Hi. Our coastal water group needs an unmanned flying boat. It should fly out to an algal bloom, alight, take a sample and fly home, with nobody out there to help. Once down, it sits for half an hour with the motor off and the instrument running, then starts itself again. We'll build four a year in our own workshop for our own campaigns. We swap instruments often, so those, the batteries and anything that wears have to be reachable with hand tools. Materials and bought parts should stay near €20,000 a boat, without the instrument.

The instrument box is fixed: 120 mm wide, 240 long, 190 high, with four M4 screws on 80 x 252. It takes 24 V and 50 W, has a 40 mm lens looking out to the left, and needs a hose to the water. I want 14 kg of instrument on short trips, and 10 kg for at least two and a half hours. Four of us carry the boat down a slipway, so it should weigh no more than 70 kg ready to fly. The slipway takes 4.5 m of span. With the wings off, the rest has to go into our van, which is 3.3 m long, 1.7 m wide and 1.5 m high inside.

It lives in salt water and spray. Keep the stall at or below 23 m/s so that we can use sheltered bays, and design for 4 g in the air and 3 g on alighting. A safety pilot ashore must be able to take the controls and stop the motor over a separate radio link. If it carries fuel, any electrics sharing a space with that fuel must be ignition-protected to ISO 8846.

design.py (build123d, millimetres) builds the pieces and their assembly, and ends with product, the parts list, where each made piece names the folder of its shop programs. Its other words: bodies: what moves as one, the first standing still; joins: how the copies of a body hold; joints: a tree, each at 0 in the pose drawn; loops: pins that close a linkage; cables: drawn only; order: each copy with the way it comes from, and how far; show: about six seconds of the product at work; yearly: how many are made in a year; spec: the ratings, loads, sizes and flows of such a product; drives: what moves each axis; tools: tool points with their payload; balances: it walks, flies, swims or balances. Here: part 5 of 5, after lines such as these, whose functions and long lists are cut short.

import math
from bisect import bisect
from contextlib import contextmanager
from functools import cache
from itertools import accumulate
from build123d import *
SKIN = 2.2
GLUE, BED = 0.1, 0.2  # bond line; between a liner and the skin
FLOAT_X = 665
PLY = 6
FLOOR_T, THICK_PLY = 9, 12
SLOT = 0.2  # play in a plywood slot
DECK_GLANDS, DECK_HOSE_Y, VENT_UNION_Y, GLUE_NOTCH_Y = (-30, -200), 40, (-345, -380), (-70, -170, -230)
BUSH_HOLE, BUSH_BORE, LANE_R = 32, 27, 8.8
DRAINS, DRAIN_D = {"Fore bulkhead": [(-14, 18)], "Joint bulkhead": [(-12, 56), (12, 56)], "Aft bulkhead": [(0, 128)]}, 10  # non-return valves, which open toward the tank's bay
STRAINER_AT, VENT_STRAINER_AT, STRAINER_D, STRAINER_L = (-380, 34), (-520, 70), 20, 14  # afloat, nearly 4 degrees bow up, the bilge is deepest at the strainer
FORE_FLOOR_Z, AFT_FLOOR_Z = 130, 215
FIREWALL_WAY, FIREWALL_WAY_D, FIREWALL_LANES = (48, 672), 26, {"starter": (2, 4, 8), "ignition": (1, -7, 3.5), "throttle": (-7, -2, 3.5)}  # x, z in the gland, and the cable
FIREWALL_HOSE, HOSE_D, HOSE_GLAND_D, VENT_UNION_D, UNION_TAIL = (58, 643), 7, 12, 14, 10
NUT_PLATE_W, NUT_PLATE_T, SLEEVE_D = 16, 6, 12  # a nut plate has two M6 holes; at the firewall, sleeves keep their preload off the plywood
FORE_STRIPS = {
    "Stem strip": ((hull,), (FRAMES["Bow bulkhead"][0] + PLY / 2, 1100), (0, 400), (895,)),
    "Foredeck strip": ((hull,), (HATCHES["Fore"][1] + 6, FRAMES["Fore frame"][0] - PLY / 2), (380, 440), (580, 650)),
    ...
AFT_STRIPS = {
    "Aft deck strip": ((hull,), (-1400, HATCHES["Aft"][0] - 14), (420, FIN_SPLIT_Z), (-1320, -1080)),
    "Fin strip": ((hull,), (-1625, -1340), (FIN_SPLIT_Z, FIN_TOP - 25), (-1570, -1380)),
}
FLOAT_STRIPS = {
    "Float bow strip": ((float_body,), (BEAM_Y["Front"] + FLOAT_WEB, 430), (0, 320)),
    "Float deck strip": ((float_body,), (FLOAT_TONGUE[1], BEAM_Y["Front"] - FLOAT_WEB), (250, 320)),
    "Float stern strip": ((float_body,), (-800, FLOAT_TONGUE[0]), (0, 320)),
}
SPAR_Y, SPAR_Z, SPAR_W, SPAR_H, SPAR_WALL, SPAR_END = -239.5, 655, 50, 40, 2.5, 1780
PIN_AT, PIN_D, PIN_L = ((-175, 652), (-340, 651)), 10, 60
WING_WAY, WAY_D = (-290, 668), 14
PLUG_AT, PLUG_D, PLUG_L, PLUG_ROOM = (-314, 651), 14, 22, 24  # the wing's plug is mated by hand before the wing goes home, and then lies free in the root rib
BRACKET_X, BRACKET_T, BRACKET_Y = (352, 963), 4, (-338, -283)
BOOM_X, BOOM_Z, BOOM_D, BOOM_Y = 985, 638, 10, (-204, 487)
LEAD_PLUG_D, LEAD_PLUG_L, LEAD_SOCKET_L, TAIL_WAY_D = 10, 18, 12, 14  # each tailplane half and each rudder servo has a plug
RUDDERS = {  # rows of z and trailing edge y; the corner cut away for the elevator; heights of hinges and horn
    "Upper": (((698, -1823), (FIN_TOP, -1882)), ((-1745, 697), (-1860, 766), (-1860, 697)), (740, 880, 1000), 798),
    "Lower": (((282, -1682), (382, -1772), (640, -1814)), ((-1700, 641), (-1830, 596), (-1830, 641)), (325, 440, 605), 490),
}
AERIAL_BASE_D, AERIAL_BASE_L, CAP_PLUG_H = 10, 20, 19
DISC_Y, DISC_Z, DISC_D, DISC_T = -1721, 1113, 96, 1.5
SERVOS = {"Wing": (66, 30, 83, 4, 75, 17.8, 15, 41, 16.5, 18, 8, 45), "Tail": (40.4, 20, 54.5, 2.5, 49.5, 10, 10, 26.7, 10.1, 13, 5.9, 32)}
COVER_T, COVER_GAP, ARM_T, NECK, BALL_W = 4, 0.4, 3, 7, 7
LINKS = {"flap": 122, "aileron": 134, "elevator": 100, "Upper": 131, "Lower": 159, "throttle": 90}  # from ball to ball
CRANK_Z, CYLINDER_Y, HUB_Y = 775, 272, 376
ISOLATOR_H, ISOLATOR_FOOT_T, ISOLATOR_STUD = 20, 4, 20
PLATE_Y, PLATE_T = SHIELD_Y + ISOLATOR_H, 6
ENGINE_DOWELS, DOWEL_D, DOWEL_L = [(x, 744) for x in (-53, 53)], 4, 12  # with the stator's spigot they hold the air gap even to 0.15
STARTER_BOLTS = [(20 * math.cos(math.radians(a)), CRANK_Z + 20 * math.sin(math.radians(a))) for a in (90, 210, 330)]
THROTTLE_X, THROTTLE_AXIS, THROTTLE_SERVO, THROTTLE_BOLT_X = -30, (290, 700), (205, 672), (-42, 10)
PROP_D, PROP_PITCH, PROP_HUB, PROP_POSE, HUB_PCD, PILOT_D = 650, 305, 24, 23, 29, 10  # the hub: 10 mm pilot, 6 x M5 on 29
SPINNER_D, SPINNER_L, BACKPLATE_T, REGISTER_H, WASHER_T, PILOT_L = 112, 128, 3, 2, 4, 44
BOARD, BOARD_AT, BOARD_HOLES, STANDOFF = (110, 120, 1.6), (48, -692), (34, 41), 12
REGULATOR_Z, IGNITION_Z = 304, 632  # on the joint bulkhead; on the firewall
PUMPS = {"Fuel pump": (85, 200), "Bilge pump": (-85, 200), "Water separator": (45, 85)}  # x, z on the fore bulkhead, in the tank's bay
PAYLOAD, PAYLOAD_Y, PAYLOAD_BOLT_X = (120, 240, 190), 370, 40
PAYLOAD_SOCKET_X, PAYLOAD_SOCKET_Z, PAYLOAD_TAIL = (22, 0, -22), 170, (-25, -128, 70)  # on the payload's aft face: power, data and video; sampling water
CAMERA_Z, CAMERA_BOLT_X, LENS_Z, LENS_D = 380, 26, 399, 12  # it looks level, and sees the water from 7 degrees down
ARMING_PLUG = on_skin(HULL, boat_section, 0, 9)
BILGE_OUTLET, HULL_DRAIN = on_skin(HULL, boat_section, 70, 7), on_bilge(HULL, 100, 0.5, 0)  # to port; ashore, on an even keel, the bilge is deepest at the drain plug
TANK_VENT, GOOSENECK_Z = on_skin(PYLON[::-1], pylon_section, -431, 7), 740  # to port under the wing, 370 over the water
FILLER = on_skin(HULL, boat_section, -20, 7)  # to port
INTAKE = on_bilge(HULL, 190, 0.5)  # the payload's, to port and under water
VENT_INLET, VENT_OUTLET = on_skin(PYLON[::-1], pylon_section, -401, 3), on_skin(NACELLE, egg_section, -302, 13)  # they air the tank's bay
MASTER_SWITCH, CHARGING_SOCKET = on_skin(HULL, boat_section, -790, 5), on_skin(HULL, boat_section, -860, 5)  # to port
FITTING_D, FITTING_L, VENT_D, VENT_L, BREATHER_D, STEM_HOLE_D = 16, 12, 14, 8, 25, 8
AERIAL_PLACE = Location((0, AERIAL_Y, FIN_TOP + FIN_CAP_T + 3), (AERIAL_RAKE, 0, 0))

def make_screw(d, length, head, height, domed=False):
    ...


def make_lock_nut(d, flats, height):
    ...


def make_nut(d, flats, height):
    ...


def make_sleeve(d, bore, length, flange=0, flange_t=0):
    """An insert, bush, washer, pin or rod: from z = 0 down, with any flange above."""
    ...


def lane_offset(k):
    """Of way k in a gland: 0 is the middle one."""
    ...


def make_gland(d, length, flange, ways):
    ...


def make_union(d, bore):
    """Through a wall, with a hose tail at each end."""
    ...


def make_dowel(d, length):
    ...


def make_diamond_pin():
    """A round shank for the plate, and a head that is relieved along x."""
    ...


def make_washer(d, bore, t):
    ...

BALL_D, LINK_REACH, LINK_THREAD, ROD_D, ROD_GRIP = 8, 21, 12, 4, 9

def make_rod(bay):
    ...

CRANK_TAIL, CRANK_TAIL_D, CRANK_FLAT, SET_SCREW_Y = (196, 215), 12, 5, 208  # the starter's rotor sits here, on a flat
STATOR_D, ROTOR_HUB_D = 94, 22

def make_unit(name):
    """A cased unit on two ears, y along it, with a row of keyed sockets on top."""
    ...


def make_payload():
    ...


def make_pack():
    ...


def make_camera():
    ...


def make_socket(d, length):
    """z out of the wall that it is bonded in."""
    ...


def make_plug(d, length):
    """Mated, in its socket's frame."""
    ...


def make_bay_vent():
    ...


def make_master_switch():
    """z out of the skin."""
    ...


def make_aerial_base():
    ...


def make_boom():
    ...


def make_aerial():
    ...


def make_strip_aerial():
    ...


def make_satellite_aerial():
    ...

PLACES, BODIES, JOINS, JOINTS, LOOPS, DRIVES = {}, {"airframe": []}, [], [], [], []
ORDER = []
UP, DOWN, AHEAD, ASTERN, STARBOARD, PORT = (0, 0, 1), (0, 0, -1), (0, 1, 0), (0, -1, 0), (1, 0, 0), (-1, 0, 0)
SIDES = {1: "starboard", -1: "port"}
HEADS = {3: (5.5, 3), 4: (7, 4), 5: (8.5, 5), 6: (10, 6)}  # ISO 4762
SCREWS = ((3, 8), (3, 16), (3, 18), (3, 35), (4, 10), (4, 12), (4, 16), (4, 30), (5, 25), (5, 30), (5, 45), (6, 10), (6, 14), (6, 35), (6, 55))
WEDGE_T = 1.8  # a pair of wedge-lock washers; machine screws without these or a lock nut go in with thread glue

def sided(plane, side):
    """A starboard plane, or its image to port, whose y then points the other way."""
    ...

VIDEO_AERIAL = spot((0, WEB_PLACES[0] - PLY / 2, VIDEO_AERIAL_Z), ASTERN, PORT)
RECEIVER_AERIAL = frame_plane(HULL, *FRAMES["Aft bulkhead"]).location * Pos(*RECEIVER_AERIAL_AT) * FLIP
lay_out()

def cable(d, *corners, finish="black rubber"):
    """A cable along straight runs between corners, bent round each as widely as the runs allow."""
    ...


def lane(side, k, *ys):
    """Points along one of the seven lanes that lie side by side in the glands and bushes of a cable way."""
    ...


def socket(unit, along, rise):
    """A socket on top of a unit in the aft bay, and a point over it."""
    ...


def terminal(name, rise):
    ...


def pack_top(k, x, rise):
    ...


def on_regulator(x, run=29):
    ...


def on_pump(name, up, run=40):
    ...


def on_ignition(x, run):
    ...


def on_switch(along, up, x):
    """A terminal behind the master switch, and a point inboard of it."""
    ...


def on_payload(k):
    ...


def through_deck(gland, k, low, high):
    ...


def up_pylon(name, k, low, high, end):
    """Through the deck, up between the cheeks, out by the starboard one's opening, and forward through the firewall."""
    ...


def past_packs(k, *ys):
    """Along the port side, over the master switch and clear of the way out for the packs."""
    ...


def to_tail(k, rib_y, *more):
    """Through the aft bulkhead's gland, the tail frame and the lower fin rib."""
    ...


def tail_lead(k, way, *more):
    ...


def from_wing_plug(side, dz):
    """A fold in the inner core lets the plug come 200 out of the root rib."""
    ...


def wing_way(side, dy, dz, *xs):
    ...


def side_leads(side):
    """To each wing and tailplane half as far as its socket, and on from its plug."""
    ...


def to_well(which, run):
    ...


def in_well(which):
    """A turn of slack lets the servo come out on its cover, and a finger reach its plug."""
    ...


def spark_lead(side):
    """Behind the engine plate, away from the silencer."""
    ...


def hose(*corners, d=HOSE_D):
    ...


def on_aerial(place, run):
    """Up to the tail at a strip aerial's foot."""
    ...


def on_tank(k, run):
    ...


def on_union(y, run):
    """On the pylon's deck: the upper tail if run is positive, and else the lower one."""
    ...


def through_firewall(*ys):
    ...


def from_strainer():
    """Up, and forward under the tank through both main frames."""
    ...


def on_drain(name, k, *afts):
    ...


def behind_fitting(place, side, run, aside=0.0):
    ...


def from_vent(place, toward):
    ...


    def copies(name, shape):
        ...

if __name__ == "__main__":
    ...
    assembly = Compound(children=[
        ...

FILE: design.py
        *copies("Wedge washer M5", make_washer(9, 5.4, WEDGE_T)),  # Wedge washer M5
        *copies("Drain valve", make_sleeve(DRAIN_D, 6, 14, 13, 2)),  # Drain valve
        *copies("Bilge strainer", make_sleeve(STRAINER_D, 0, STRAINER_L)),  # Bilge strainer
        *copies("Standoff", make_nut(3, 5.5, STANDOFF)),  # Standoff
        *copies("Cable bush", make_sleeve(BUSH_HOLE, BUSH_BORE, 12, 36, 1.5)),  # Cable bush
        *copies("Cable gland", make_gland(BUSH_HOLE, 12, 36, [(lane_offset(k).X, lane_offset(k).Y, 7 if k else 8) for k in range(7)])),  # Cable gland
        *copies("Bracket bush", make_sleeve(WAY_D, 12, BRACKET_T, 17, 1)),  # Bracket bush
        *copies("Firewall bush", make_gland(FIREWALL_WAY_D - SLOT, THICK_PLY, 29, [(x, -z, d) for x, z, d in FIREWALL_LANES.values()])),  # Firewall bush
        *copies("Hose gland", make_gland(HOSE_GLAND_D, THICK_PLY, 16, [(0, 0, HOSE_D)])),  # Hose gland
        *copies("Crush sleeve", make_sleeve(SLEEVE_D, 6.4, THICK_PLY)),  # Crush sleeve
        *copies("Vent union", make_union(VENT_UNION_D, 9)),  # Vent union
        *copies("Battery pack", make_pack()),  # Battery pack
        *copies("Payload", make_payload()),  # Payload
        *copies("Camera", make_camera()),  # Camera
        *copies("Wing socket", make_socket(PLUG_D, PLY + 8)),  # Wing socket
        *copies("Wing plug", make_plug(PLUG_D, PLUG_L)),  # Wing plug
        *copies("Lead socket", make_socket(LEAD_PLUG_D, LEAD_SOCKET_L)),  # Lead socket
        *copies("Lead plug", make_plug(LEAD_PLUG_D, LEAD_PLUG_L)),  # Lead plug
        *copies("Air-data boom", make_boom()),  # Air-data boom
        *copies("Rod aerial", make_aerial()),  # Rod aerial
        *copies("Aerial base", make_aerial_base()),  # Aerial base
        *copies("Satellite aerial", make_satellite_aerial()),  # Satellite aerial
        *copies("Strip aerial", make_strip_aerial()),  # Strip aerial
        *copies("Arming plug", make_sleeve(FITTING_D - GLUE, 0, FITTING_L, 22, 5)),  # Arming plug
        *copies("Bilge outlet", make_sleeve(FITTING_D - GLUE, 5, FITTING_L, 22, 2)),  # Bilge outlet
        *copies("Filler", make_sleeve(FITTING_D - GLUE, 0, FITTING_L, 22, 3)),  # Filler
        *copies("Master switch", make_master_switch()),  # Master switch
        *copies("Charging socket", make_sleeve(FITTING_D - GLUE, 0, FITTING_L, 22, 5)),  # Charging socket
        *copies("Sampling intake", make_sleeve(FITTING_D - GLUE, 5, FITTING_L, 22, 2)),  # Sampling intake
        *copies("Bay vent", make_bay_vent()),  # Bay vent
        *copies("Drain plug", make_sleeve(FITTING_D - GLUE, 0, FITTING_L, 22, 3)),  # Drain plug
        *copies("Float vent", make_sleeve(VENT_D - GLUE, 0, VENT_L, 18, 4)),  # Float vent
        *copies("Breather", make_sleeve(BREATHER_D - GLUE, 0, VENT_L, 30, 6)),  # Breather
        *copies("Starter controller", make_unit("Starter controller")),  # Starter controller
        *copies("Autopilot", make_unit("Autopilot")),  # Autopilot
        *copies("Servo regulator", make_unit("Servo regulator")),  # Servo regulator
        *copies("Radio modem", make_unit("Radio modem")),  # Radio modem
        *copies("Receiver", make_unit("Receiver")),  # Receiver
        *copies("Ignition box", make_unit("Ignition box")),  # Ignition box
        *copies("Fuel pump", make_unit("Fuel pump")),  # Fuel pump
        *copies("Bilge pump", make_unit("Bilge pump")),  # Bilge pump
        *copies("Water separator", make_unit("Water separator")),  # Water separator
        *copies("Video transmitter", make_unit("Video transmitter")),  # Video transmitter
        *copies("Changeover", make_unit("Changeover")),  # Changeover
        *copies("Screw M3x8", make_screw(3, 8, *HEADS[3])),  # Screw M3x8
        *copies("Screw M3x16", make_screw(3, 16, *HEADS[3])),  # Screw M3x16
        *copies("Screw M3x18", make_screw(3, 18, *HEADS[3])),  # Screw M3x18
        *copies("Screw M3x35", make_screw(3, 35, *HEADS[3])),  # Screw M3x35
        *copies("Screw M4x10", make_screw(4, 10, *HEADS[4])),  # Screw M4x10
        *copies("Screw M4x12", make_screw(4, 12, *HEADS[4])),  # Screw M4x12
        *copies("Screw M4x16", make_screw(4, 16, *HEADS[4])),  # Screw M4x16
        *copies("Screw M4x30", make_screw(4, 30, *HEADS[4])),  # Screw M4x30
        *copies("Screw M5x25", make_screw(5, 25, *HEADS[5])),  # Screw M5x25
        *copies("Screw M5x30", make_screw(5, 30, *HEADS[5])),  # Screw M5x30
        *copies("Screw M5x45", make_screw(5, 45, *HEADS[5])),  # Screw M5x45
        *copies("Screw M6x10", make_screw(6, 10, *HEADS[6])),  # Screw M6x10
        *copies("Screw M6x14", make_screw(6, 14, *HEADS[6])),  # Screw M6x14
        *copies("Screw M6x35", make_screw(6, 35, *HEADS[6])),  # Screw M6x35
        *copies("Screw M6x55", make_screw(6, 55, *HEADS[6])),  # Screw M6x55
        *copies("Tapping screw 2.9x13", make_screw(2.9, 13, 5.5, 2.4, True)),  # Tapping screw 2.9x13
        *copies("Tapping screw 3.5x22", make_screw(3.5, 22, 6.6, 2.9, True)),  # Tapping screw 3.5x22
        *copies("Hatch screw", make_screw(4, 16, 7.6, 2.2, True)),  # Hatch screw
        *copies("Float screw", make_screw(6, 45, 10.5, 3.3, True)),  # Float screw
        *copies("Lock nut M3", make_lock_nut(3, 5.5, 4)),  # Lock nut M3
        *copies("Lock nut M4", make_lock_nut(4, 7, 5)),  # Lock nut M4
        *copies("Lock nut M5", make_lock_nut(5, 8, 6.2)),  # Lock nut M5
        *copies("Thin nut M4", make_nut(4, 7, 2)),  # Thin nut M4
        *copies("Set screw", make_sleeve(4, 0, 6)),  # Set screw
        *copies("Washer M4", make_washer(9, 4.3, 0.8)),  # Washer M4
        *copies("Washer M5", make_washer(10, 5.3, 1)),  # Washer M5
        *copies("Washer M6", make_washer(12, 6.4, 1.6)),  # Washer M6
        *copies("Wide washer M6", make_washer(18, 6.4, 1.6)),  # Wide washer M6
        *copies("Insert M4", make_sleeve(5, 4, 8)),  # Insert M4
        *copies("Insert M6", make_sleeve(7, 6, 12)),  # Insert M6
        *copies("Wing pin", make_dowel(PIN_D, PIN_L)),  # Wing pin
        *copies("Tail pin", make_dowel(6, 40)),  # Tail pin
        *copies("Engine dowel", make_dowel(DOWEL_D, DOWEL_L)),  # Engine dowel
        *copies("Engine diamond pin", make_diamond_pin()),  # Engine diamond pin
        *copies("Flap rod", make_rod("flap")),  # Flap rod
        *copies("Aileron rod", make_rod("aileron")),  # Aileron rod
        *copies("Elevator rod", make_rod("elevator")),  # Elevator rod
        *copies("Upper rod", make_rod("Upper")),  # Upper rod
        *copies("Lower rod", make_rod("Lower")),  # Lower rod
        *copies("Throttle rod", make_rod("throttle")),  # Throttle rod
    ])

MADE = {
    ("ASA", "#c4c7cb paint"): ["Forebody starboard", "Forebody port", "Afterbody starboard", "Afterbody port", "Float outer half starboard", "Float inner half starboard", "Float outer half port",
        "Float inner half port", "Upper wing skin", "Lower wing skin starboard", "Lower wing skin port", "Upper tail skin", "Lower tail skin starboard", "Lower tail skin port"],
    ("ASA", "light grey plastic"): ["Bottom liner", "Keel liner", "Float liner"],
    ("plywood", "plywood"): ["Bow bulkhead", "Fore frame", "Fore bulkhead", "Main frame front", "Main frame rear", "Joint bulkhead", "Aft bulkhead", "Tail frame", "Lower fin rib", "Upper fin rib",
        "Main keelson", "Fore keelson", "Fore floor", "Aft floor", "Pylon cheek", "Cheek doubler", "Pylon web", "Pylon deck", "Firewall", "Fin post", "Pack chock", "Wing rib", "Tail rib"],
    ("PA12", "white plastic"): ["Saddle", "Fore coaming", "Aft coaming", "Front float frame", "Rear float frame", "Fin block", "Upper servo frame", "Lower servo frame", "Wing servo frame",
        "Tail servo frame", "Throttle bracket", "Tank bay cover", "Foil block", "Board lid", "Upper joint strap", "Lower joint strap", *FORE_STRIPS, *AFT_STRIPS, *FLOAT_STRIPS],
    ("PA12", "#c4c7cb paint"): ["Fore hatch", "Aft hatch", "Bow foil", "Skeg", "Front strut starboard", "Front strut port", "Front elbow starboard", "Front elbow port", "Rear strut starboard",
        "Rear strut port", "Rear elbow starboard", "Rear elbow port", "Wing tip starboard", "Wing tip port", "Centre fairing", "Boom socket", "Tail root", "Tail tip", "Tail fairing starboard",
        "Tail fairing port", "Fin cap", "Upper rudder", "Lower rudder", "Wing servo cover starboard", "Wing servo cover port", "Aileron servo cover starboard", "Aileron servo cover port", "Tail servo cover starboard", "Tail servo cover port", "Cowl", "Payload bezel"],
    ("foam", "dark grey plastic"): ["Fore seal", "Aft seal", "Strap pad", "Tank ring", "Tank pad", "Tank bay seal"],
    ("foam", "white plastic"): ["Inner core", "Middle core", "Outer core", "Nose core"],
    ("PA12", "#20252b paint"): ["Window fairing"],
    ("acrylic", "clear"): ["Window", "Payload window"],
    ("spruce", "spruce"): ["Cleat"],
    ("aluminium 6061-T6", "aluminium"): ["Cross-beam", "Spar", "Wing joiner", "Tail tube", "Ground plane", "Link spacer", "Engine plate", "Backplate", "Propeller washer"],
    ("aluminium 6061-T6", "#c4c7cb paint"): ["Flap bracket", "Flap arm", "Aileron horn", "Elevator horn"],
    ("spruce", "#c4c7cb paint"): ["Rear web", "Tail beam"],
    ("cedar", "#c4c7cb paint"): ["Aileron beam starboard", "Aileron beam port", "Flap starboard", "Flap port", "Aileron starboard", "Aileron port", "Elevator starboard", "Elevator port"],
    ("stainless steel 316", "stainless steel"): ["Heat shield", "Firewall nut plate", "Float nut plate"],
    ("PA12", "white paint"): ["Spinner"],
    ("aluminium 5052-H32", "aluminium"): ["Pack strap"],
    ("FR4", "green plastic"): ["Power board"],
}
BOUGHT = {  # name as sold, material, finish, grams
    "Engine": ("two-stroke flat-twin petrol aero motor 120 cc 9 kW with carburettor and silencers", "aluminium", "aluminium", 1900),
    "Crankshaft": ("two-stroke flat-twin petrol aero motor 120 cc 9 kW with carburettor and silencers", "steel", "steel", 620),
    "Throttle lever": ("two-stroke flat-twin petrol aero motor 120 cc 9 kW with carburettor and silencers", "steel", "steel", 12),
    "Silencer starboard": ("two-stroke flat-twin petrol aero motor 120 cc 9 kW with carburettor and silencers", "aluminium", "aluminium", 190),
    "Silencer port": ("two-stroke flat-twin petrol aero motor 120 cc 9 kW with carburettor and silencers", "aluminium", "aluminium", 190),
    "Starter stator": ("brushless starter-generator 143 rpm/V, 8 N m at 120 A, 49 V at 7,000 rpm, with a centring spigot", "steel", "copper", 480),
    "Starter rotor": ("brushless starter-generator 143 rpm/V, 8 N m at 120 A, 49 V at 7,000 rpm, with a centring spigot", "steel", "blackened steel", 330),
    "Isolator end": ("fail-safe engine isolator 25 x 20, chloroprene on 316 stainless, M6 x 7 socket and M6 x 20 stud on a 27 mm hexagon", "stainless steel 316", "stainless steel", 8.4),
    "Isolator foot": ("fail-safe engine isolator 25 x 20, chloroprene on 316 stainless, M6 x 7 socket and M6 x 20 stud on a 27 mm hexagon", "stainless steel 316", "stainless steel", 24),
    "Isolator rubber": ("fail-safe engine isolator 25 x 20, chloroprene on 316 stainless, M6 x 7 socket and M6 x 20 stud on a 27 mm hexagon", "rubber CR", "black rubber", 8.2),
    "Propeller": ("carbon propeller 650 x 305, two blades, drilled 6 x 5 on 29", "carbon fibre", "black plastic", 230),
    "Crash foam": ("two-part polyurethane resin that rises to a closed-cell foam, 60 kg/m3", "polyurethane resin", "light grey plastic", 180),
    "Fuel tank": ("petrol bladder tank 12 l in a moulded case, with a bolted end plate that carries filler, vent stand pipe and filter pick-up", "HDPE", "white plastic", 850),
    "Petrol": ("two-stroke petrol, 11.7 l", "petrol", "#d9c23a plastic", 8700),
    "Wing servo": ("sealed brushless servo 66 x 30, 8.4 V 5 A, 4.8 N m continuous, 8 N m peak, with 45 mm arm", "aluminium", "black paint", 205),
    "Wing servo arm": ("sealed brushless servo 66 x 30, 8.4 V 5 A, 4.8 N m continuous, 8 N m peak, with 45 mm arm", "aluminium", "aluminium", 15),
    "Tail servo": ("sealed brushless servo 40 x 20, 8.4 V 3.5 A, 2.7 N m continuous, 4.5 N m peak, with 32 mm arm", "aluminium", "black paint", 72),
    "Tail servo arm": ("sealed brushless servo 40 x 20, 8.4 V 3.5 A, 2.7 N m continuous, 4.5 N m peak, with 32 mm arm", "aluminium", "aluminium", 6),
    "Rod end": ("ball link M4, stainless ball for an M3 bolt, in nylon", "PA6-GF30", "black plastic", 1),
    "Rod end ball": ("ball link M4, stainless ball for an M3 bolt, in nylon", "stainless steel 316", "stainless steel", 1.6),
    "Hinge fork": ("pin hinge with 6 mm shanks, anodised, with a removable 4 mm stainless pin", "aluminium", "aluminium", 5.5),
    "Hinge tongue": ("pin hinge with 6 mm shanks, anodised, with a removable 4 mm stainless pin", "aluminium", "aluminium", 3),
    "Flap bush": ("flanged plain bush 5 x 7 x 5, flange 11, plastic", "filled pa6 with solid lubricant", "dark grey plastic", 0.22),
    "Shoulder screw": ("shoulder screw 5 x 10, M4, stainless", "stainless steel 316", "stainless steel", 4),
    "Engine diamond pin": ("diamond locating pin, head 4 x 6 on a press shank 3 x 6, ground stainless", "stainless steel 316", "stainless steel", 0.7),
    "Wood insert": ("self-tapping stainless insert M4 x 8, 8 outside", "stainless steel 316", "stainless steel", 1.8),
    "Wedge washer M6": ("pair of wedge-lock washers M6, 6.5 x 10.8 x 1.8, stainless", "stainless steel 316", "stainless steel", 0.7),
    "Wedge washer M5": ("pair of wedge-lock washers M5, 5.4 x 9 x 1.8, stainless", "stainless steel 316", "stainless steel", 0.5),
    "Drain valve": ("non-return drain fitting 10 mm, sprung, petrol-proof", "PA6", "grey plastic", 1.5),
    "Bilge strainer": ("bilge strainer 20 mm with hose tail", "PA6", "grey plastic", 5),
    "Standoff": ("brass pillar M3 x 12, tapped through", "brass", "brass", 2.1),
    "Cable bush": ("cable bush 32 x 27, nylon", "PA6", "black plastic", 4),
    "Cable gland": ("membrane cable gland 32 mm, seven ways of 3 to 8 mm, IP66, petrol-proof", "PA6", "grey plastic", 10),
    "Bracket bush": ("cable bush 14 x 12, nylon", "PA6", "black plastic", 0.4),
    "Firewall bush": ("fireproof sealing gland 26 mm for three cables, silicone in a stainless shell", "stainless steel 316", "stainless steel", 22),
    "Hose gland": ("fireproof sealing gland 12 mm for a 7 mm hose, silicone in a stainless shell", "stainless steel 316", "stainless steel", 6),
    "Crush sleeve": ("spacer sleeve 12 x 6.4 x 12, stainless", "stainless steel 316", "stainless steel", 7.7),
    "Wide washer M6": ("large washer M6 to ISO 7093, 6.4 x 18 x 1.6, stainless", "stainless steel 316", "stainless steel", 2.8),
    "Vent union": ("bulkhead union 14 mm with two hose tails", "PA6", "grey plastic", 4),
    "Battery pack": ("lithium polymer battery 22.2 V 5 Ah 40 C in a hard case, with protection circuit and thermistor", "lithium cells", "blue plastic", 760),
    "Payload": ("observation and sampling payload 24 V 50 W, with a side-looking camera, a sampling inlet, a data port and a video output", "aluminium", "dark grey paint", 10000),
    "Camera": ("pilot's camera 5 V 2 W", "aluminium", "black paint", 90),
    "Wing socket": ("sealed 12-pin push-pull connector 14 mm, keyed, 13 A: panel socket and cable plug", "PA6", "black plastic", 14),
    "Wing plug": ("sealed 12-pin push-pull connector 14 mm, keyed, 13 A: panel socket and cable plug", "PA6", "black plastic", 14),
    "Lead socket": ("sealed 3-pin push-pull connector 10 mm, keyed, 5 A: panel socket and cable plug", "PA6", "black plastic", 4),
    "Lead plug": ("sealed 3-pin push-pull connector 10 mm, keyed, 5 A: panel socket and cable plug", "PA6", "black plastic", 4),
    "Air-data boom": ("air-data boom with pitot, vanes and sensor, 5 V", "carbon fibre", "#c4c7cb paint", 70),
    "Rod aerial": ("rod aerial 869 MHz, M6 stud", "glass fibre", "black plastic", 60),
    "Aerial base": ("aerial base 10 mm with an M6 socket and a coaxial tail", "brass", "brass", 10),
    "Satellite aerial": ("satellite navigation aerial, through-hole mount", "ASA", "dark grey plastic", 45),
    "Strip aerial": ("self-adhesive strip aerial 80 x 12, 2.4 and 5.8 GHz, with a coaxial tail", "ABS", "black plastic", 5),
    "Arming plug": ("sealed arming plug with socket, 16 mm, 10 A", "PA6", "dark grey plastic", 15),
    "Bilge outlet": ("skin fitting 16 mm with non-return valve", "PA6", "grey plastic", 6),
    "Filler": ("self-sealing fuelling valve 16 mm with cap", "aluminium", "aluminium", 12),
    "Master switch": ("two-pole battery master switch 32 V 150 A with a third, auxiliary pole of 5 A, sealed to IP67, 22 mm bush", "PA6", "#c0281e plastic", 150),
    "Charging socket": ("sealed charging socket 16 mm with cap, 5 A and balance pins for two packs", "PA6", "dark grey plastic", 15),
    "Sampling intake": ("skin fitting 16 mm with strainer and self-sealing hose coupling", "PA6", "grey plastic", 9),
    "Bay vent": ("flush vent 14 mm with flame gauze, a water-shedding membrane and a swivelling hose tail", "PA6", "black plastic", 3),
    "Drain plug": ("screw drain plug with socket and O-ring, 16 mm", "PA6", "grey plastic", 5),
    "Float vent": ("pressure-equalising membrane vent 14 mm, IP68", "PA6", "grey plastic", 3),
    "Breather": ("pressure-equalising membrane vent 25 mm, IP68, 8 l/min at 1.2 kPa", "PA6", "grey plastic", 8),
    "Starter controller": ("starter-generator controller for two batteries: 24 V 120 A from either to start; rectifies 14 to 75 V and converts it to 25.2 V 12 A for both; fused, with an enable input", "aluminium", "black paint", 300),
    "Autopilot": ("autopilot with inertial, pressure and satellite sensors, 24 V 8 W, with two serial servo buses", "aluminium", "black paint", 320),
    "Servo regulator": ("redundant servo supply: two 24 V inputs through ideal diodes, two regulators of 8.4 V 40 A, 12 outputs with a 7 A electronic fuse each", "aluminium", "black paint", 240),
    "Radio modem": ("radio modem 869 MHz 5 V 3 W", "aluminium", "black paint", 90),
    "Receiver": ("safety pilot's radio receiver 2.4 GHz 5 V", "aluminium", "black paint", 25),

    "Changeover": ("failsafe changeover switch 8.4 V between two serial servo buses, worked by the receiver, with a 5 A kill contact", "aluminium", "black paint", 35),
    "Video transmitter": ("video transmitter 5.8 GHz 24 V 10 W, with two inputs and a 5 V output for a camera", "aluminium", "black paint", 45),
    "Ignition box": ("twin spark ignition unit 24 V 15 W", "aluminium", "black paint", 190),
    "Fuel pump": ("petrol lift pump 24 V 10 W, ignition-protected to ISO 8846, with filter and a shut-off valve that closes without current", "aluminium", "black paint", 170),
    "Bilge pump": ("automatic diaphragm bilge pump 24 V 15 W, self-priming, ignition-protected to ISO 8846", "aluminium", "black paint", 160),
    "Water separator": ("petrol filter and water separator with a 40 ml metal bowl and a drain screw", "aluminium", "aluminium", 80),
}
THREADS = {  # male, diameter, pitch, from, to
    "Crankshaft": [(False, 5, 0.8, tuple(at.position), (at.position.X, at.position.Y, -16)) for at in PolarLocations(HUB_PCD / 2, 6)] + [(False, 5, 0.8, (0, 0, PILOT_L), (0, 0, PILOT_L - 14))],
    "Starter stator": [(False, 4, 0.7, (x, PLATE_Y + PLATE_T, z), (x, PLATE_Y + PLATE_T + 8, z)) for x, z in STARTER_BOLTS],
    "Isolator end": [(False, 6, 1, (0, 0, 0), (0, 0, 7))],
    "Isolator foot": [(True, 6, 1, (0, 0, -2), (0, 0, -ISOLATOR_STUD))],
    "Rod end": [(False, ROD_D, 0.7, (LINK_REACH, 0, 0), (LINK_REACH - LINK_THREAD, 0, 0))],
    "Rod aerial": [(True, 6, 1, (0, 0, 0), (0, 0, -11))],
    "Aerial base": [(False, 6, 1, (0, 0, 0), (0, 0, -13))],
    "Shoulder screw": [(True, 4, 0.7, (0, 0, -2), (0, 0, -8))],
    "Starter rotor": [(False, 4, 0.7, (ROTOR_HUB_D / 2, 0, SET_SCREW_Y - HUB_Y), (CRANK_FLAT, 0, SET_SCREW_Y - HUB_Y))],
    "Wood insert": [(True, 8, -2.5, (0, 0, 0), (0, 0, -8)), (False, 4, 0.7, (0, 0, 0), (0, 0, -8))],
    "Standoff": [(False, 3, 0.5, (0, 0, 0), (0, 0, STANDOFF))],
}
STANDARD = {
    **{f"Screw M{d}x{length}": f"ISO4762 M{d}x{length}" for d, length in SCREWS},
    **{f"Tapping screw {size}": f"TAPPING {size}" for size in ("2.9x13", "3.5x22")},
    **{f"Lock nut M{d}": f"ISO10511 M{d}" for d in (3, 4, 5)},
    **{f"{bay.capitalize()} rod": f"ROD M{ROD_D}x{length - 2 * (LINK_REACH - ROD_GRIP)}" for bay, length in LINKS.items()},
    "Hatch screw": "ISO7380 M4x16", "Float screw": "ISO7380 M6x45", "Thin nut M4": "ISO4035 M4", "Set screw": "ISO4026 M4x6", "Washer M4": "ISO7089 M4", "Washer M5": "ISO7089 M5", "Washer M6": "ISO7089 M6",
    "Wing pin": f"ISO2338 {PIN_D}x{PIN_L}", "Tail pin": "ISO2338 6x40", "Engine dowel": f"ISO2338 {DOWEL_D}x{DOWEL_L}",
    "Insert M4": "INSERT M4x8", "Insert M6": "INSERT M6x12",  # the shop's stock inserts, for holes of 5 and 7
}
PIECES = {
    **{name: {"folder": name.lower().replace(" ", "_").replace("-", "_"), "material": material, "finish": finish} for (material, finish), names in MADE.items() for name in names},
    **{name: dict(zip(("bought", "material", "finish", "grams"), words)) for name, words in BOUGHT.items()},
    **{name: {"bought": standard} for name, standard in STANDARD.items()},
}
for piece in STANDARD:  # screws, nuts, washers, rods and pins are A4, for salt water
    if not piece.startswith("Insert"):
        PIECES[piece].update(material="stainless steel 316", finish="stainless steel")
PIECES["Payload"]["prop"] = True  # the user's equipment
for piece, threads in THREADS.items():
    PIECES[piece]["threads"] = [dict(zip(("male", "d", "pitch", "from", "to"), thread)) for thread in threads]

product = {
    "name": "Unmanned flying boat",
    "yearly": 4,
    "balances": True,  # it flies and floats, with no active balancing: it is stable by itself, and ashore it leans on a float
    "pieces": PIECES,
    "bodies": BODIES,
    "joins": JOINS,
    "joints": JOINTS,
    "loops": LOOPS,
    "drives": DRIVES,
    "tools": [{"on": "Fore floor-1", "at": [0, PAYLOAD_Y, FORE_FLOOR_Z + FLOOR_T], "payload_kg": 14}],  # with 4 kg less fuel; 10 kg with a full tank, which balances at 26% of the chord
    # Rails. Two 22.2 V 5 Ah packs pass two poles of the master switch, and meet only through diodes: neither can feed the other.
    # From 2,000 rpm the generator keeps both at 25.2 V; they share the load (22 A with every servo stalled), and the autopilot reads both voltages.
    #   servos     a 25 A fuse from each pack (18 A at 19.8 V) -> two regulators, 8.4 V 40 A each -> a 7 A fuse for each of nine servos (38 A stalled), each with its own driver and encoder
    #   safety     a tenth fuse of those regulators -> changeover -> receiver: the safety pilot can take the servo bus from the autopilot, and open the kill contact
    #   essential  a 7.5 A fuse and a diode from each pack -> the avionics, engine and bilge rails
    #   avionics   2 A fuse -> autopilot -> modem, satellite aerial, and by the servo bus the air-data boom
    #   engine     3 A fuse -> arming plug -> the changeover's kill contact -> the master switch's third pole -> relay, held by the autopilot's kill line
    #              -> ignition box (plugs, Hall sensor), fuel pump and its shut-off valve, starter's enable. Any one of the four stops the engine, whatever the generator gives.
    #   bilge      2 A fuse -> bilge pump, which tries every few minutes and runs while it finds water
    #   payload    pack B, 5 A fuse -> relay, which the autopilot drops at 22.8 V, half a charge -> payload; video transmitter -> camera. Pack A never feeds these.
    #   starter    the fuller pack, 120 A for two seconds -> starter controller, fused inside and commanded by the autopilot -> starter-generator
    #   charging   the socket in the port side -> each pack's protection circuit
    "cables": [
        cable(8, *pack_top(0, 15, 301), *on_switch(-3, -15, -40)[::-1], finish="red rubber"),
        cable(8, *pack_top(1, 0, 308), *on_switch(-16, -5, -45)[::-1], finish="red rubber"),
        cable(6, *on_switch(11, -6, -30), (35, -784, 300), *terminal("pack A", 300)[::-1], finish="red rubber"),
        cable(6, *on_switch(12, 7, -30), (61, -784, 316), *terminal("pack B", 316)[::-1], finish="red rubber"),
        cable(8, *on_switch(0, 14, 0), (55, -850, 321), *socket("Starter controller", 33, 321)[::-1], finish="red rubber"),
        cable(8, *on_switch(-13, 11, -10), (36, -862, 322), (30, -905, 322), *socket("Starter controller", 21, 322)[::-1], finish="red rubber"),
        cable(3.5, *on_switch(13, -15, -45), (-12, -760, 285), (-12, -680, 285), *terminal("master switch", 285)[::-1]),
        cable(4, *behind_fitting(CHARGING_SOCKET, -1, 14, 3), *pack_top(0, -64, 292)[::-1]),
        cable(4, *behind_fitting(CHARGING_SOCKET, -1, 14, -3), *pack_top(1, -64, 296)[::-1]),
        cable(8, *socket("Starter controller", 9, 355), *lane(1, 0, -800, -70), *up_pylon("starter", 0, 425, 700, 162), (FIREWALL_WAY[0] + 2, 200, FIREWALL_WAY[1] + 4), (20, 183, CRANK_Z - 42.5)),
        cable(3, *terminal("starter", 275), (106, -675, 290), (100, -800, 300), (85, -950, 305), *socket("Starter controller", -10, 305)[::-1]),
        cable(3, *socket("Autopilot", -50, 322), *past_packs(0, -785, -900), *socket("Starter controller", -25, 318)[::-1]),
        cable(6, *terminal("regulator B", 285), *on_regulator(47, 45)[::-1], finish="red rubber"),
        cable(6, *terminal("regulator A", 285), *on_regulator(38, 50)[::-1], finish="red rubber"),
        cable(4, *on_regulator(-47, 22), *socket("Changeover", 14, REGULATOR_Z - 6)[::-1]),
        cable(4, *socket("Autopilot", -17, 284), *socket("Changeover", 5, 284)[::-1]),
        cable(5, *terminal("autopilot", 282), *socket("Autopilot", 2, 282)[::-1]),
        cable(3.5, *terminal("pilot's kill", 276), (-40, -655, 276), (-92, -668, 276), (-95, -725, 272), *socket("Changeover", -4, 272)[::-1]),
        cable(3, *socket("Autopilot", -42, 329), *past_packs(1, -790, -915), *socket("Radio modem", 10, 310)[::-1]),
        cable(3, *socket("Changeover", -14, 272), (-108, -850, 272), (-85, -930, 280), *socket("Receiver", 10, 280)[::-1]),
        cable(3, *socket("Receiver", -10, 330), *on_aerial(RECEIVER_AERIAL, 25)),
        cable(3.5, *terminal("video", 269), *socket("Video transmitter", -16, 269)[::-1]),
        cable(3.5, *socket("Video transmitter", 16, 312), (-76, -648, 347), *lane(-1, 5, -632, 175), *on_payload(2)),
        cable(3, *socket("Video transmitter", -6, 318), (-80, -684, 353), *lane(-1, 0, -672, -240), (-34, -180, 404), *through_deck(1, 0, 440, 523), *on_aerial(VIDEO_AERIAL, 25)),
        cable(5, *terminal("payload", 364), *lane(1, 1, -650, 175), *on_payload(0)),
        cable(3.5, *socket("Autopilot", -8, 363), *lane(-1, 1, -660, 175), *on_payload(1)),
        cable(3.5, *terminal("arming plug", 355), *lane(1, 6, -640, -40), *behind_fitting(ARMING_PLUG, 1, 16)[::-1]),
        cable(3.5, *terminal("ignition", 376), (62, -650, 376), *lane(1, 2, -628, -85), *up_pylon("ignition", 6, 440, 674, 180), (40, 204, 650), *on_ignition(26, 20)[::-1]),
        cable(3.5, *terminal("fuel pump", 340), *lane(1, 5, -630, -10), (112, 40, 290), (112, 60, PUMPS["Fuel pump"][1]), *on_pump("Fuel pump", 0, 25)[::-1]),
        cable(3.5, *terminal("bilge pump", 336), (-30, -690, 336), *lane(-1, 4, -672, 50), (-60, 60, 290), (-60, 65, PUMPS["Bilge pump"][1]), *on_pump("Bilge pump", 0, 22)[::-1]),
        cable(3.5, *socket("Video transmitter", 5, 315), (-80, -659, 355), *lane(-1, 6, -640, 170), (-76, 215, 335), (-76, 560, 320), (0, 650, 300), (0, 686, 300), (0, 686, CAMERA_Z - 10)),
        cable(3.5, *on_regulator(28, 18), *lane(1, 4, -651, -60), *up_pylon("throttle", 2, 420, 681, 190), (THROTTLE_X + NECK + sum(SERVOS["Tail"][6:8]), 190, THROTTLE_SERVO[1] - 3)),
        *side_leads(1),
        *side_leads(-1),
        cable(2.5, *from_wing_plug(1, 4.5), *wing_way(1, 0, 3.5, 335, 978), (BOOM_X, -275, 677.5), (BOOM_X, -217, 677.5), (BOOM_X, -208, 677.5), (BOOM_X, -208, BOOM_Z), (BOOM_X, BOOM_Y[0] + 6, BOOM_Z)),
        tail_lead(0, 1, -1352, *to_well("Lower", 22)),
        tail_lead(1, 2, -1375, (-12, -1420, 560), (-4, -1465, 700), (0, -1482, 765), *to_well("Upper", 25)),
        *map(in_well, RUDDERS),
        cable(3, *socket("Radio modem", -25, 365), *to_tail(6, -1388, (-13, -1440, 560), (-5, -1480, 700), (-6, -1497, 765), (-7, -1505, 840), (-3, -1545, 920), (0, -1655, 1010), (AERIAL_PLACE * Pos(0, 0, -AERIAL_BASE_L)).position)),
        cable(3, *socket("Autopilot", -26, 343), *past_packs(3, -780, -925), *to_tail(5, -1401, (-13, -1455, 560), (-5, -1490, 700), (-6, -1505, 760), (-7, -1512, 840), (-5, -1552, 917), (-5, -1660, 1000), (0, DISC_Y, 1026), (0, DISC_Y, DISC_Z + DISC_T - 16))),
        spark_lead(1),
        spark_lead(-1),
        cable(3, *on_ignition(17, 58), (0, 335, 655), (0, 335, CRANK_Z - 22)),  # to the Hall sensor
        # Petrol passes the separator, which is drained through the hand hole, and runs from the pump to the carburettor without a joint.
        hose(*on_tank(0, 40), *on_pump("Water separator", 18, 50)[::-1]),
        hose(*on_pump("Water separator", -18, 70), *on_pump("Fuel pump", -18, 55)[::-1]),
        hose(*on_pump("Fuel pump", 18, 45), (0, DECK_HOSE_Y, 334), (0, DECK_HOSE_Y, 670), (45, 30, 668), *through_firewall(100, 188), (24, 232, 690), (10, 245, 718), (10, THROTTLE_AXIS[0] - 19, 718)),
        hose(*behind_fitting(FILLER, -1, 35), (-40, 40, 295), *on_tank(1, 55)[::-1]),
        # The tank breathes over a gooseneck in the nacelle, 190 above its vent.
        hose(*on_tank(2, 25), (-18, -10, 340), *through_deck(0, 4, 420, GOOSENECK_Z), (-5, TANK_VENT.position.Y, GOOSENECK_Z), *from_vent(sided(Plane(TANK_VENT), -1).location, (-5, *tuple(TANK_VENT.position)[1:]))[::-1], d=5),
        hose(*from_strainer(), (-85, 47, 110), *on_pump("Bilge pump", -18, 55)[::-1]),
        hose(*on_pump("Bilge pump", 18, 32), *behind_fitting(BILGE_OUTLET, -1, 30)[::-1]),
        hose(*on_drain("Aft bulkhead", 0, -14, -50), *on_drain("Joint bulkhead", 1, 40, 2)),  # the tail's water is piped past the packs and the board
        hose(*behind_fitting(INTAKE, -1, 40), (-40, 190, 150), (PAYLOAD_TAIL[0], 200, FORE_FLOOR_Z + FLOOR_T + PAYLOAD_TAIL[2]), Vector(0, PAYLOAD_Y, FORE_FLOOR_Z + FLOOR_T) + PAYLOAD_TAIL),
        # Air enters the tank's bay from under the wing, and suction over the nacelle draws it out from the lowest place behind the tank.
        hose(*from_vent(VENT_INLET, on_union(VENT_UNION_Y[0], 30)[1]), on_union(VENT_UNION_Y[0], 30)[0], d=12),
        hose(*from_vent(VENT_OUTLET, (0, -335, 690)), (0, -335, 615), *on_union(VENT_UNION_Y[1], 45)[::-1], d=12),
        hose(*on_union(VENT_UNION_Y[1], -100), ((PLY + STRAINER_L) / 2 + 2, VENT_STRAINER_AT[0], 300), ((PLY + STRAINER_L) / 2 + 2, VENT_STRAINER_AT[0], VENT_STRAINER_AT[1] + STRAINER_D / 2), d=12),
    ],
    "order": ORDER,
    "show": [
        {"move": {"propeller": 720, "starboard aileron": 10, "port aileron": -2, "starboard elevator": 5, "port elevator": 5}, "seconds": 1},
        {"move": {"propeller": 1800, "upper rudder": 28, "lower rudder": 28, "throttle": -30}, "seconds": 1, "steady": True},
        {"move": {"propeller": 3240, "upper rudder": -28, "lower rudder": -28, "starboard flap": 20, "port flap": 20}, "seconds": 1.5, "steady": True},
        {"move": {"propeller": 5040, "upper rudder": 0, "lower rudder": 0, "throttle": 35, "starboard elevator": -18, "port elevator": -18}, "seconds": 1, "steady": True},
        {"move": {"propeller": 7920, "starboard flap": -15, "port flap": -15, "starboard elevator": 20, "port elevator": 20, "starboard aileron": 24, "port aileron": -26}, "seconds": 2.5, "steady": True},
    ],
    "spec": {
        "grams": 70000,
        "size": [4000, None, None],
        "volts": 22.2,
        "hot": {"Engine-1": 160, "Silencer starboard-1": 280, "Silencer port-1": 280},
        "loads": [{"on": f"Spar-{k}", "newtons": 1400, "way": UP, "at": [side * 850, SPAR_Y, SPAR_Z]} for k, side in enumerate(SIDES, 1)]  # lift at 4 g
        + [{"on": "Bottom liner-1", "newtons": 2100, "way": UP, "at": [0, 100, SKIN + BED]}]  # alighting at 3 g
        + [{"on": "Float liner-1", "newtons": 570, "way": UP, "at": [FLOAT_X, 230, 111]}],  # float first: three times its displacement on its forefoot
    },
}
